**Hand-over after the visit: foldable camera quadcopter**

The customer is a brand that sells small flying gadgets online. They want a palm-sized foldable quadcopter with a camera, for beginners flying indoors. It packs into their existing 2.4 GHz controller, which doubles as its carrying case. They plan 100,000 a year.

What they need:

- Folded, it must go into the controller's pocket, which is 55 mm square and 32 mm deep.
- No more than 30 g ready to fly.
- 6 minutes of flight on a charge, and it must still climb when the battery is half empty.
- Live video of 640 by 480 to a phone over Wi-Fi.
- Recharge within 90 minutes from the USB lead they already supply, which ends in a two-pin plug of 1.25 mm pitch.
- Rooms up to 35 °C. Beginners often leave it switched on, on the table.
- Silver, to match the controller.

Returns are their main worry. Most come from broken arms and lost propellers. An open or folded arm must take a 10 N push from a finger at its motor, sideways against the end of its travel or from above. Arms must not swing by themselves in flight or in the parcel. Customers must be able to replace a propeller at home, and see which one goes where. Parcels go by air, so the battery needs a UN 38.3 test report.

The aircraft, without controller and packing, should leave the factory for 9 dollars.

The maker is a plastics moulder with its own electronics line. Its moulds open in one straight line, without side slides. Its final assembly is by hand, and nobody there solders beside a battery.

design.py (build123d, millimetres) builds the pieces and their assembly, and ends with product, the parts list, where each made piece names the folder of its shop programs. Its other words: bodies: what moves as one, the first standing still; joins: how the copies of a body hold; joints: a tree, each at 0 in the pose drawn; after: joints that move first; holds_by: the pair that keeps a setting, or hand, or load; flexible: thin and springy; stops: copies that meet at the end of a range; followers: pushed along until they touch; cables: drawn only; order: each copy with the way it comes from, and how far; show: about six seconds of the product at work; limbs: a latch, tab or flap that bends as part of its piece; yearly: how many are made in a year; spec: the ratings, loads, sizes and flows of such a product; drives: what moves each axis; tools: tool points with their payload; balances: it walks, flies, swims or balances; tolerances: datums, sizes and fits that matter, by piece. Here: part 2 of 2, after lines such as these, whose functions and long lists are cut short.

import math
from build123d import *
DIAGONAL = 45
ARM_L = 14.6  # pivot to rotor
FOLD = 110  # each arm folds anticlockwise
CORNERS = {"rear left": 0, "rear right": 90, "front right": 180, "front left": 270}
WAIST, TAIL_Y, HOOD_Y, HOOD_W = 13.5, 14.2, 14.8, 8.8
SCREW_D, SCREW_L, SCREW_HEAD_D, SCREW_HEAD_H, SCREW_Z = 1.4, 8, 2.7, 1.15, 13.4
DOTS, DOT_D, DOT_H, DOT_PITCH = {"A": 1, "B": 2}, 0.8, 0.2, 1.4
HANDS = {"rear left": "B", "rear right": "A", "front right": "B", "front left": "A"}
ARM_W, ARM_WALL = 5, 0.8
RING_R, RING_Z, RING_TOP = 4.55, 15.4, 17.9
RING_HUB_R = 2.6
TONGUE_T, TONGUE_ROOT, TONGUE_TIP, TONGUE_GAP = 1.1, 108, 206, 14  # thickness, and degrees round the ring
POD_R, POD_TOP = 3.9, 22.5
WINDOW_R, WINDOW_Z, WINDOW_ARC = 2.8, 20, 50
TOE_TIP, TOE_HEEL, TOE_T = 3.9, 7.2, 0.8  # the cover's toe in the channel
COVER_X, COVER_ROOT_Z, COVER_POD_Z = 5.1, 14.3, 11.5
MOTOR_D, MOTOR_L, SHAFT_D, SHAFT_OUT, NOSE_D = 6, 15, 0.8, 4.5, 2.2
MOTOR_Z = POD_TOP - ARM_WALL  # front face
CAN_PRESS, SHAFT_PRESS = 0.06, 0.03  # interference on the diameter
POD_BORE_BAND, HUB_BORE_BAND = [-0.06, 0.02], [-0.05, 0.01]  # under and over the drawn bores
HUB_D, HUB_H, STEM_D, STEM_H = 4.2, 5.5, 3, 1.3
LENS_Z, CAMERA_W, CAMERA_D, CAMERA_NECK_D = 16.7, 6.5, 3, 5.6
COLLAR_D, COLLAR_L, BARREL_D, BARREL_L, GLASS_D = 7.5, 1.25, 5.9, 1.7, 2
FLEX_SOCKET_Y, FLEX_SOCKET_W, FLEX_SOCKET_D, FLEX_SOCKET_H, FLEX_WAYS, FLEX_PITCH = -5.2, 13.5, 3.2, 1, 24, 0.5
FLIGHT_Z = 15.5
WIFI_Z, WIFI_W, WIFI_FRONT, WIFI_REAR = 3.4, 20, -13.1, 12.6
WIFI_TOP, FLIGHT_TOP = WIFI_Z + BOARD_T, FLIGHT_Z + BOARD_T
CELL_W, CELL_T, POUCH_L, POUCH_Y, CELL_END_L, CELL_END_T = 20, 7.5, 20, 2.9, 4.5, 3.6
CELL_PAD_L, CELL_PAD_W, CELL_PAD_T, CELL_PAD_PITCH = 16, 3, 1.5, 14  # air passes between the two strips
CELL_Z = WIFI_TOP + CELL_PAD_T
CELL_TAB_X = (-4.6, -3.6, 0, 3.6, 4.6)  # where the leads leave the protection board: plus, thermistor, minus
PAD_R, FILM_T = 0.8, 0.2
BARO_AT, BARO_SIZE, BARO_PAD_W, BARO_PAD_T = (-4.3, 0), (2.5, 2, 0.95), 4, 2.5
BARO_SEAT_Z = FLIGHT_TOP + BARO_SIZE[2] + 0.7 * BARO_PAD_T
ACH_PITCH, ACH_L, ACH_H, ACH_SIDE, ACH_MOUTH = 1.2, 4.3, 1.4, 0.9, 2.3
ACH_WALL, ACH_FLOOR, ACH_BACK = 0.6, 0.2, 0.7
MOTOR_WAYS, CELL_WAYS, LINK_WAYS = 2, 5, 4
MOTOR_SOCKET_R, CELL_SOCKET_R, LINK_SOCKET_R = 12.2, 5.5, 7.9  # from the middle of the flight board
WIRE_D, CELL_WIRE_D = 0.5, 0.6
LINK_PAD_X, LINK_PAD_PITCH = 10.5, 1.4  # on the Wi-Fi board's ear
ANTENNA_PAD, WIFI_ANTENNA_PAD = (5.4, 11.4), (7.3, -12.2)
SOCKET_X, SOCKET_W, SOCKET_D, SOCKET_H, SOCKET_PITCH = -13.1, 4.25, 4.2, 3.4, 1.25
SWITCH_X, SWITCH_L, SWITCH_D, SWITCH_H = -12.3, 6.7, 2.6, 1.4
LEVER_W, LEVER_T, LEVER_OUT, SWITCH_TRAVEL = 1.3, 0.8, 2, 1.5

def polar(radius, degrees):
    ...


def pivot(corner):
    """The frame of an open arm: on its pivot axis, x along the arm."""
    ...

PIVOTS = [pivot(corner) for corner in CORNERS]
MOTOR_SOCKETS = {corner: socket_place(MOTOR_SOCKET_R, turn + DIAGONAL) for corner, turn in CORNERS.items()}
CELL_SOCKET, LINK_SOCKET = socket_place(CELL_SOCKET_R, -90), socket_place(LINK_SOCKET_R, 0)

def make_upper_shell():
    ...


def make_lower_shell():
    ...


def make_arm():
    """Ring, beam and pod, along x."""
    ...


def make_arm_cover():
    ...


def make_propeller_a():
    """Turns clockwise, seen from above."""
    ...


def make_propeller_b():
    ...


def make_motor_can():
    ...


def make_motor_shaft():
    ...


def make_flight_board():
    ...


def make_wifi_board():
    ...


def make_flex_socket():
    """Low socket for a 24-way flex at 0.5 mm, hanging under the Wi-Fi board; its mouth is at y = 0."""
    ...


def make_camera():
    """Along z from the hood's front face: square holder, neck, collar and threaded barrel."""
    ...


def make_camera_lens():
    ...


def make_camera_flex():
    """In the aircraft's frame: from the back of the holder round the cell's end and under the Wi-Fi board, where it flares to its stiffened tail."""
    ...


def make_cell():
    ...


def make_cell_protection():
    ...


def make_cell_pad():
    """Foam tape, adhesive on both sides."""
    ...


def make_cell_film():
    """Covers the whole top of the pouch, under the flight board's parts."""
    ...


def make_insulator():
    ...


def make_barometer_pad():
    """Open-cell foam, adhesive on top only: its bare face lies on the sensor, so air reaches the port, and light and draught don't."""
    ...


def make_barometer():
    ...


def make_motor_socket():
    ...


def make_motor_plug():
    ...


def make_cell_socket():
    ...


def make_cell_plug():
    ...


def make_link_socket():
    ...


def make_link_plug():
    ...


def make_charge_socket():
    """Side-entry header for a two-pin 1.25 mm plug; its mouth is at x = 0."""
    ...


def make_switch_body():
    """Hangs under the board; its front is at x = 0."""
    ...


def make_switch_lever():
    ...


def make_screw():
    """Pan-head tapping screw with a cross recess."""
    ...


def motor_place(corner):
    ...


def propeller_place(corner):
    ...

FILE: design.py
if __name__ == "__main__":
    arm, cover, can, shaft, screw = make_arm(), make_arm_cover(), make_motor_can(), make_motor_shaft(), make_screw()
    propeller_a, propeller_b, cell_pad = make_propeller_a(), make_propeller_b(), make_cell_pad()
    motor_socket, motor_plug = make_motor_socket(), make_motor_plug()
    camera_place = Location((0, -HOOD_Y, LENS_Z), (90, 0, 0))
    assembly = Compound(children=[
        Location() * make_lower_shell(),  # Lower shell-1
        Location() * make_upper_shell(),  # Upper shell-1
        *[place * arm for place in PIVOTS],  # Arm
        *[place * cover for place in PIVOTS],  # Arm cover
        *[motor_place(corner) * can for corner in CORNERS],  # Motor can
        *[motor_place(corner) * shaft for corner in CORNERS],  # Motor shaft
        *[propeller_place(corner) * propeller_a for corner in CORNERS if HANDS[corner] == "A"],  # Propeller A
        *[propeller_place(corner) * propeller_b for corner in CORNERS if HANDS[corner] == "B"],  # Propeller B
        *[place * Location((0, 0, SCREW_Z), (180, 0, 0)) * screw for place in PIVOTS],  # Screw
        Location((0, 0, FLIGHT_Z)) * make_flight_board(),  # Flight board-1
        Location((SOCKET_X, 0, FLIGHT_TOP)) * make_charge_socket(),  # Charge socket-1
        Location((SWITCH_X, 0, FLIGHT_Z)) * make_switch_body(),  # Power switch-1
        Location((SWITCH_X, SWITCH_TRAVEL / 2, FLIGHT_Z)) * make_switch_lever(),  # Switch lever-1
        Location((*BARO_AT, FLIGHT_TOP)) * make_barometer(),  # Barometer-1
        Location((*BARO_AT, BARO_SEAT_Z - BARO_PAD_T)) * make_barometer_pad(),  # Barometer pad-1
        *[place * motor_socket for place in MOTOR_SOCKETS.values()],  # Motor socket
        *[place * motor_plug for place in MOTOR_SOCKETS.values()],  # Motor plug
        CELL_SOCKET * make_cell_socket(),  # Cell socket-1
        CELL_SOCKET * make_cell_plug(),  # Cell plug-1
        LINK_SOCKET * make_link_socket(),  # Link socket-1
        LINK_SOCKET * make_link_plug(),  # Link plug-1
        Location((0, 0, WIFI_TOP), (0, 180, 0)) * make_wifi_board(),  # Wi-Fi board-1
        Location((0, FLEX_SOCKET_Y, WIFI_Z)) * make_flex_socket(),  # Flex socket-1
        camera_place * make_camera(),  # Camera-1
        camera_place * make_camera_lens(),  # Camera lens-1
        Location() * make_camera_flex(),  # Camera flex-1
        *[Location((0, POUCH_Y + side * CELL_PAD_PITCH / 2, WIFI_TOP)) * cell_pad for side in (-1, 1)],  # Cell pad
        Location((0, POUCH_Y, CELL_Z)) * make_cell(),  # Cell-1
        Location((0, POUCH_Y, CELL_Z)) * make_cell_protection(),  # Cell protection-1
        Location((0, POUCH_Y, CELL_Z + CELL_T)) * make_cell_film(),  # Cell film-1
        Location((0, 0, CELL_Z + CELL_T + FILM_T)) * make_insulator(),  # Insulator-1
    ])


PROPELLERS = {"rear left": "Propeller B-1", "rear right": "Propeller A-1", "front right": "Propeller B-2", "front left": "Propeller A-2"}
NUMBERED = list(enumerate(CORNERS, 1))
PARK = DIAGONAL - FOLD  # turns a propeller so that it lies along the flank when its arm is folded
ASIDE = 20  # turns the next propeller out of its way
MOTOR = "coreless motor 6 x 15, shaft 0.8, 3.7 V, 50000 rpm"
CELL = "lithium polymer pouch cell 752023, 3.7 V, 0.25 Ah, 20 C, 24.5 long with protection board and 10 k NTC thermistor"
CAMERA = "camera module OV3660 with JPEG coder, run at 640 x 480, 2.8 V and 1.5 V, 6.5 x 6.5 holder, on a 24-way flex"
SWITCH = "slide switch SPDT, side lever, 6.7 x 2.6 x 1.4, lever 2 long, 1.5 mm travel"
CONNECTORS = {"Motor": MOTOR_WAYS, "Cell": CELL_WAYS, "Link": LINK_WAYS}
PLUGS = [*[("Motor", n) for n, _ in NUMBERED], ("Cell", 1), ("Link", 1)]


def point(place, *xyz):
    return [round(v, 3) for v in (place * Pos(*xyz)).position]


def heading(place, *xyz):
    return [round(v, 3) for v in ((place * Pos(*xyz)).position - place.position).normalized()]


def way_y(ways, n):
    """Where contact n (from 0) lies across an ACH plug."""
    return (n - (ways - 1) / 2) * ACH_PITCH


def plug_end(socket, ways, n):
    """A lead's last stretch, into its plug."""
    return [["frame", point(socket, x, way_y(ways, n), (ACH_FLOOR + ACH_H) / 2), heading(socket, -1, 0, 0)] for x in (ACH_MOUTH, ACH_MOUTH - 1.2)]


# The free loop of the plus and of the minus lead, about the pivot of an open arm: places and headings, the first in the ring's pocket.
# It runs clockwise under the ring and is 21.5 long from toe to plug. Folding draws it in from the chamber's wall to the post, so it is
# never pushed through the gate; its bends stay at R 1.8 or more. Drawn open and at rest
LEAD_LOOPS = [
    [((3, -0.4, 15.6), (-0.4, -0.6, -0.7)), ((2.5, -2.9, 14.6), (-0.4, -0.9, 0.1)), ((-0.1, -4.4, 15), (-1, 0, 0)), ((-3, -2.6, 14.1), (-0.4, 0.9, -0.3)), ((-4.6, 0.4, 15.1), (-0.6, 0.2, 0.8))],
    [((2.7, -1, 16.7), (-0.7, -0.7, -0.2)), ((1.7, -3.2, 15.1), (-0.4, -0.6, -0.7)), ((-0.7, -4.3, 14), (-1, 0.2, 0)), ((-2.5, -1.2, 14), (0, 1, 0)), ((-4.5, 1, 14.9), (-0.7, 0, 0.7))],
]


def motor_lead(corner, lead):
    """Down out of the can, up the duct, along the channel, round the post, through the gate and up to its plug. Lead 0 is the plus."""
    place, y, loop = pivot(corner), 0.3 - 0.6 * lead, LEAD_LOOPS[lead]
    can_z, duct_x, high = MOTOR_Z - MOTOR_L, ARM_L - MOTOR_D / 2 - 0.6, (RING_Z + TOE_T + RING_TOP - ARM_WALL) / 2
    on_arm = [((ARM_L, y, can_z + 0.4), (0, 0, -1)), (((ARM_L + duct_x) / 2, y, can_z - 1.8), (-1, 0, 0)), ((duct_x, y, can_z), (0, 0, 1)), ((duct_x, y, high - 3), (0, 0, 1)),
              ((TOE_HEEL + 0.4, y, high), (-1, 0, 0)), ((COVER_X, y, high), (-1, 0, 0)), loop[0]]
    through = [[body, point(place, *at), heading(place, *way)] for body, points in ((f"{corner} arm", on_arm), ("frame", loop[1:])) for at, way in points]
    colours = ("red", "blue") if HANDS[corner] == "A" else ("white", "black")
    return {"d": WIRE_D, "finish": f"{colours[lead]} plastic", "through": through + plug_end(MOTOR_SOCKETS[corner], MOTOR_WAYS, lead)}


def wire(d, colour, *points, end=()):
    return {"d": d, "finish": f"{colour} plastic", "through": [*[["frame", list(at), list(way)] for at, way in points], *end]}


def cell_lead(n, colour):
    """From the protection board up behind the camera, through the flight board's notch."""
    x, rise_y = way_y(CELL_WAYS, n), -CELL_SOCKET_R - ACH_MOUTH - 2
    start = (CELL_TAB_X[n], POUCH_Y - POUCH_L / 2 - CELL_END_L / 2, CELL_Z + 0.5 + CELL_END_T)
    return wire(CELL_WIRE_D, colour, (start, UPWARD), ((x, rise_y, FLIGHT_Z - 0.4), UPWARD), end=plug_end(CELL_SOCKET, CELL_WAYS, n))


def link_lead(n, colour):
    """From the Wi-Fi board's ear up beside the cell, through the flight board's notch."""
    rise_x = LINK_SOCKET_R + ACH_MOUTH + 1.7
    return wire(WIRE_D, colour, ((*LINK_PADS[n], WIFI_TOP), UPWARD), ((rise_x, way_y(LINK_WAYS, n), FLIGHT_Z - 0.1), UPWARD), end=plug_end(LINK_SOCKET, LINK_WAYS, n))


UPWARD = (0, 0, 1)
LINK_PADS = [(LINK_PAD_X, (n - (LINK_WAYS - 1) / 2) * LINK_PAD_PITCH) for n in range(LINK_WAYS)]

product = {
    "name": "Foldable mini quadcopter, toy camera drone",
    "yearly": 100000,
    "balances": True,
    "pieces": {
        "Lower shell": {"folder": "lower_shell", "material": "ABS", "finish": "silver paint"},
        "Upper shell": {"folder": "upper_shell", "material": "ABS", "finish": "silver paint"},
        "Arm": {"folder": "arm", "material": "acetal (POM)", "finish": "black plastic"},
        "Arm cover": {"folder": "arm_cover", "material": "acetal (POM)", "finish": "black plastic"},
        "Propeller A": {"folder": "propeller_a", "material": "PA6", "finish": "#262626 plastic"},
        "Propeller B": {"folder": "propeller_b", "material": "PA6", "finish": "#262626 plastic"},
        "Flight board": {"folder": "flight_board", "material": "FR4", "finish": "green plastic"},
        "Wi-Fi board": {"folder": "wifi_board", "material": "FR4", "finish": "green plastic"},
        "Cell pad": {"folder": "cell_pad", "material": "foam", "finish": "white foam"},
        "Cell film": {"folder": "cell_film", "material": "PET", "finish": "white plastic"},
        "Insulator": {"folder": "insulator", "material": "foam", "finish": "white foam"},
        "Barometer pad": {"folder": "barometer_pad", "material": "foam", "finish": "black foam"},
        "Motor can": {"bought": MOTOR, "material": "steel, nickel plated", "finish": "nickel", "grams": 1.6},
        "Motor shaft": {"bought": MOTOR, "material": "stainless steel", "finish": "steel", "grams": 0.09},
        "Screw": {"bought": f"TAPPING {SCREW_D}x{SCREW_L}"},
        "Charge socket": {"bought": "charge socket, 2 pins at 1.25 mm, side entry, 1 A", "material": "PA6", "finish": "#efe9d8 plastic", "grams": 0.1},
        "Barometer": {"bought": "BMP280 pressure sensor, 2 x 2.5 x 0.95", "material": "steel", "finish": "nickel", "grams": 0.01},
        **{f"{name} socket": {"bought": f"JST ACH header BM0{ways}B-ACHSS, {ways} ways at 1.2 mm, 2 A a way", "material": "PA6", "finish": "#efe9d8 plastic", "grams": 0.01 * ways} for name, ways in CONNECTORS.items()},
        **{f"{name} plug": {"bought": f"JST ACH plug ACHR-0{ways}V-S, keyed, {ways} crimped contacts", "material": "PA6", "finish": "white plastic", "grams": 0.01 * ways} for name, ways in CONNECTORS.items()},
        "Flex socket": {"bought": "FPC socket, 24 ways at 0.5 mm, 1 mm high", "material": "PA6", "finish": "#efe9d8 plastic", "grams": 0.06},
        "Power switch": {"bought": SWITCH, "material": "steel", "finish": "nickel", "grams": 0.08},
        "Switch lever": {"bought": SWITCH, "material": "PA6", "finish": "#d8ceb4 plastic", "grams": 0.01},
        "Camera": {"bought": CAMERA, "material": "PC", "finish": "black plastic", "grams": 0.5},
        "Camera lens": {"bought": CAMERA, "material": "acrylic", "finish": "clear", "grams": 0.01},
        "Camera flex": {"bought": CAMERA, "material": "polyimide", "finish": "orange plastic", "grams": 0.05, "flexible": True},
        "Cell": {"bought": CELL, "material": "foil pouch, lithium polymer", "finish": "silver foil", "grams": 6.2},
        "Cell protection": {"bought": CELL, "material": "circuit board under polyimide tape", "finish": "yellow tape", "grams": 0.3},
    },
    "bodies": {
        "frame": ["Lower shell-1"],
        **{f"{corner} arm": [f"Arm-{n}", f"Arm cover-{n}", f"Motor can-{n}"] for n, corner in NUMBERED},
        **{f"{corner} propeller": [f"Motor shaft-{n}", PROPELLERS[corner]] for n, corner in NUMBERED},
        "slider": ["Switch lever-1"],
    },
    # The boards have no join: the shells trap them. The pads and the film are self-adhesive.
    "joins": [
        *[[f"Motor can-{n}", holder, "press"] for n, _ in NUMBERED for holder in (f"Arm-{n}", f"Arm cover-{n}")],
        # the clip and the toe hold the cover on, and with it the can against the pod's lip
        *[[f"Arm cover-{n}", f"Arm-{n}", "snap"] for n, _ in NUMBERED],
        # on the motor's smooth shaft, so that the user can pull a propeller off and push a spare on
        *[[PROPELLERS[corner], f"Motor shaft-{n}", "press"] for n, corner in NUMBERED],
        ["Charge socket-1", "Flight board-1", "solder"],
        ["Flex socket-1", "Wi-Fi board-1", "solder"],
        ["Power switch-1", "Flight board-1", "solder"],
        ["Barometer-1", "Flight board-1", "solder"],
        *[[f"{name} socket-{n}", "Flight board-1", "solder"] for name, n in PLUGS],
        *[[f"{name} plug-{n}", f"{name} socket-{n}", "press"] for name, n in PLUGS],
        ["Camera flex-1", "Flex socket-1", "press"],  # between the socket's sprung contacts
        ["Camera-1", "Lower shell-1", "glue"],  # a drop of hot melt on each rib of the cradle
        ["Barometer pad-1", "Upper shell-1", "glue"],
        *[[f"Cell pad-{n}", face, "glue"] for n in (1, 2) for face in ("Wi-Fi board-1", "Cell-1")],
        ["Cell film-1", "Cell-1", "glue"],
        ["Insulator-1", "Cell film-1", "glue"],
    ],
    # Friction alone holds a propeller on its shaft and keeps a can from turning, so these bores are gauged to stay tight when warm and damp.
    "tolerances": {
        "Arm": {"features": [{"at": [ARM_L, 0, (RING_TOP + WINDOW_Z) / 2], "d": MOTOR_D - CAN_PRESS, "size": POD_BORE_BAND}]},
        **{f"Propeller {hand}": {"features": [{"at": [0, 0, STEM_H], "d": SHAFT_D - SHAFT_PRESS, "size": HUB_BORE_BAND}]} for hand in DOTS},
    },
    # Nothing latches a fold: the user only turns two propellers out of each other's way first.
    "joints": [
        *[{"name": f"{corner} fold", "type": "hinge", "on": "frame", "moves": f"{corner} arm", "at": point(pivot(corner), 0, 0, RING_Z), "axis": [0, 0, 1], "range": [0, FOLD],
           "after": {f"{corner} rotor": PARK, f"{NUMBERED[n % 4][1]} rotor": ASIDE}, "holds_by": [f"Arm-{n}", "Lower shell-1"]} for n, corner in NUMBERED],
        *[{"name": f"{corner} rotor", "type": "hinge", "on": f"{corner} arm", "moves": f"{corner} propeller", "at": point(motor_place(corner), 0, 0, 0), "axis": [0, 0, 1]} for corner in CORNERS],
        {"name": "power", "type": "slide", "on": "frame", "moves": "slider", "at": [SWITCH_X, 0, FLIGHT_Z - SWITCH_H / 2], "axis": [0, -1, 0], "range": [0, SWITCH_TRAVEL]},
    ],
    "stops": [
        *[{"joint": f"{corner} fold", "at": end, "between": [f"Arm-{n}", "Upper shell-1"]} for n, corner in NUMBERED for end in (0, FOLD)],
        *[{"joint": "power", "at": end, "between": ["Switch lever-1", "Power switch-1"]} for end in (0, SWITCH_TRAVEL)],
    ],
    # Each ring's tongue springs inward as its bump climbs out of a notch, and rubs on the race until the other notch. In both it stays bent,
    # so that the flank presses the dog onto its web. Its tip leads when the arm folds, and friction then wedges it outward: the open notch
    # has the gentler flank, and is still the harder one to leave.
    "limbs": [{"name": f"{corner} detent", "of": f"Arm-{n}", "box": [[-RING_R - 1, -2.1, RING_Z - 0.1], [-RING_HUB_R - 0.1, RING_R, RING_TOP + 0.1]],
               "at": point(pivot(corner), *polar(RING_R - TONGUE_T / 2, TONGUE_ROOT + 15), (RING_Z + RING_TOP) / 2), "axis": [0, 0, 1], "range": [0, 7]} for n, corner in NUMBERED],
    "followers": [{"joint": f"{corner} detent", "between": [f"{corner} detent", "Lower shell-1"], "toward": -1} for n, corner in NUMBERED],
    # Direct drive. A motor gives 0.3 mN m at 40,000 rpm for 0.5 A, and 0.6 mN m at 30,000 rpm for 0.9 A.
    # Its propeller hovers at 22,000 to 26,000 rpm on 0.25 to 0.3 mN m. At full throttle on 3.7 V it holds the motor to 32,000 rpm and lifts 10 to 12 g;
    # a half-full cell sags to 3.2 V under that load, which leaves 8 to 9 g a rotor for the aircraft's 27 g.
    "drives": [{"joint": f"{corner} rotor", "by": [f"Motor can-{n}", f"Motor shaft-{n}"], "rated": 0.0003, "peak": 0.0006, "speed": 240000, "brake": False} for n, corner in NUMBERED],
    "tools": [{"on": "Camera-1", "at": [0, -HOOD_Y - COLLAR_L - BARREL_L, LENS_Z], "payload_kg": 0}],
    # Rails. VBAT: the cell, 3.0 to 4.2 V, about 2 A in flight and 4 A at most, through its protection board and two leads a pole to J2 of the flight board.
    # VUSB: 5 V from the charging lead at J1; U6 charges the cell from it with 0.28 A, but only while the cell's thermistor (J2's middle lead) reads 0 to 50 C.
    # VSW: VBAT behind Q5, 0.4 A, for the four lamps, U5 and the Wi-Fi board. The slide switch turns Q5 on; VUSB holds it off through D9.
    # 3.0 V: U5, 30 mA, for controller U1, gyro U2, barometer U3 and radio U4.
    # Motors: plus from VBAT, minus through Q1 to Q4 (0.9 A each at full throttle), by the plugs at J3 to J6. With the switch off their gates are pulled low.
    # Wi-Fi board: VSW, ground, a serial line and an enable line from J7. Its step-down converter makes 3.0 V (250 mA, 450 in bursts), or passes on a cell that sags lower;
    # its chip and flash work down to 2.3 V. Two regulators make 2.8 V (30 mA) and 1.5 V (60 mA) for the camera, which sends JPEG frames over the flex.
    # The controller turns the converter off after a minute on the ground, and whenever the gyro's thermometer, 3 mm over the cell, passes 50 C.
    # Only the antennas and the link's lower ends are soldered, to the bare boards; all else is plugged, the cell last.
    "cables": [
        *[motor_lead(corner, lead) for corner in CORNERS for lead in (0, 1)],
        *[cell_lead(n, colour) for n, colour in enumerate(("red", "red", "white", "black", "black"))],
        *[link_lead(n, colour) for n, colour in enumerate(("red", "black", "white", "yellow"))],
        # the two antennas, a quarter wave each
        wire(WIRE_D, "black", ((*ANTENNA_PAD, FLIGHT_TOP), UPWARD), ((4.4, 8.6, 19.8), (-0.4, -1, 0.3)), ((0.3, 2, 22.3), (-0.3, -1, 0.1)), ((-1.5, -4, 22.3), (-0.8, -1, 0)), ((-9.5, -9, 20), (-1, -0.6, -0.4))),
        wire(WIRE_D, "black", ((*WIFI_ANTENNA_PAD, WIFI_TOP), UPWARD), ((7.3, -13.5, 12), UPWARD), ((7.3, -13.5, 16.8), UPWARD), ((7.3, -11, 19.6), (0, 1, 0.3)), ((6.5, -4, 21), (0, 1, 0)), ((6.5, 3, 21), (0, 1, 0))),
    ],
    "order": [
        {"put": ["Lower shell-1"]},
        {"group": "video stack", "steps": [
            {"put": ["Wi-Fi board-1"]},
            {"put": ["Flex socket-1"], "from": [0, 0, -1], "travel": 10},
            {"put": ["Cell pad-1", "Cell pad-2"], "from": [0, 0, 1], "travel": 10},
            {"put": ["Cell-1", "Cell protection-1"], "from": [0, 0, 1], "travel": 10},
            {"put": ["Cell film-1"], "from": [0, 0, 1], "travel": 10},
            {"put": ["Insulator-1"], "from": [0, 0, 1], "travel": 10},
            {"put": ["Camera-1", "Camera lens-1", "Camera flex-1"], "from": [0, -1, 0], "travel": 15}]},
        {"put": ["@video stack"], "from": [0, 0, 1], "travel": 20},
        {"group": "flight board", "steps": [
            {"put": ["Flight board-1"]},
            {"put": ["Charge socket-1", "Barometer-1", *[f"{name} socket-{n}" for name, n in PLUGS]], "from": [0, 0, 1], "travel": 10},
            {"put": ["Power switch-1", "Switch lever-1"], "from": [0, 0, -1], "travel": 10}]},
        {"put": ["@flight board"], "from": [0, 0, 1], "travel": 20},
        {"put": ["Link plug-1"], "from": [0, 0, 1], "travel": 5},
        # each motor's leads come twisted and formed to their loop, which is laid in the open chamber before the ring goes onto its post
        *[step for n, corner in NUMBERED for step in (
            {"group": f"{corner} arm", "steps": [
                {"put": [f"Arm-{n}"]},
                {"put": [f"Motor can-{n}", f"Motor shaft-{n}"], "from": [0, 0, -1], "travel": 20},
                {"put": [f"Arm cover-{n}"], "from": [0, 0, -1], "travel": 20}]},
            {"put": [f"@{corner} arm"], "from": [0, 0, 1], "travel": 30},
            {"put": [f"Motor plug-{n}"], "from": [0, 0, 1], "travel": 5})],
        {"put": ["Cell plug-1"], "from": [0, 0, 1], "travel": 5},
        {"group": "upper shell", "steps": [
            {"put": ["Upper shell-1"]},
            {"put": ["Barometer pad-1"], "from": [0, 0, -1], "travel": 10}]},
        {"put": ["@upper shell"], "from": [0, 0, 1], "travel": 20},
        {"put": [f"Screw-{n}" for n, _ in NUMBERED], "from": [0, 0, -1], "travel": 20},
        {"put": list(PROPELLERS.values()), "from": [0, 0, 1], "travel": 10},
    ],
    "show": [
        {"move": {f"{corner} rotor": PARK for corner in CORNERS}, "seconds": 0.5},
        {"move": {f"{corner} fold": FOLD for corner in CORNERS}, "seconds": 1.3},
        {"move": {f"{corner} fold": 0 for corner in CORNERS}, "seconds": 1.3},
        {"move": {"power": SWITCH_TRAVEL}, "seconds": 0.4},
        {"light": True, "seconds": 0.3},
        {"move": {f"{corner} rotor": -2160 if HANDS[corner] == "A" else 2160 for corner in CORNERS}, "seconds": 2.5, "steady": True},
    ],
    "spec": {"size": [83, 83, 28.5], "grams": 25, "volts": 3.7, "watts": 8.5, "run_hours": 0.1, "rpm": 40000,
             # a finger on a pod: against the fold's stops, and from above
             "loads": [{"joint": "rear left fold", "newtons": 10}, {"on": "Arm-1", "newtons": 10, "way": [0, 0, -1], "at": point(PIVOTS[0], ARM_L, 0, POD_TOP)}]},
}
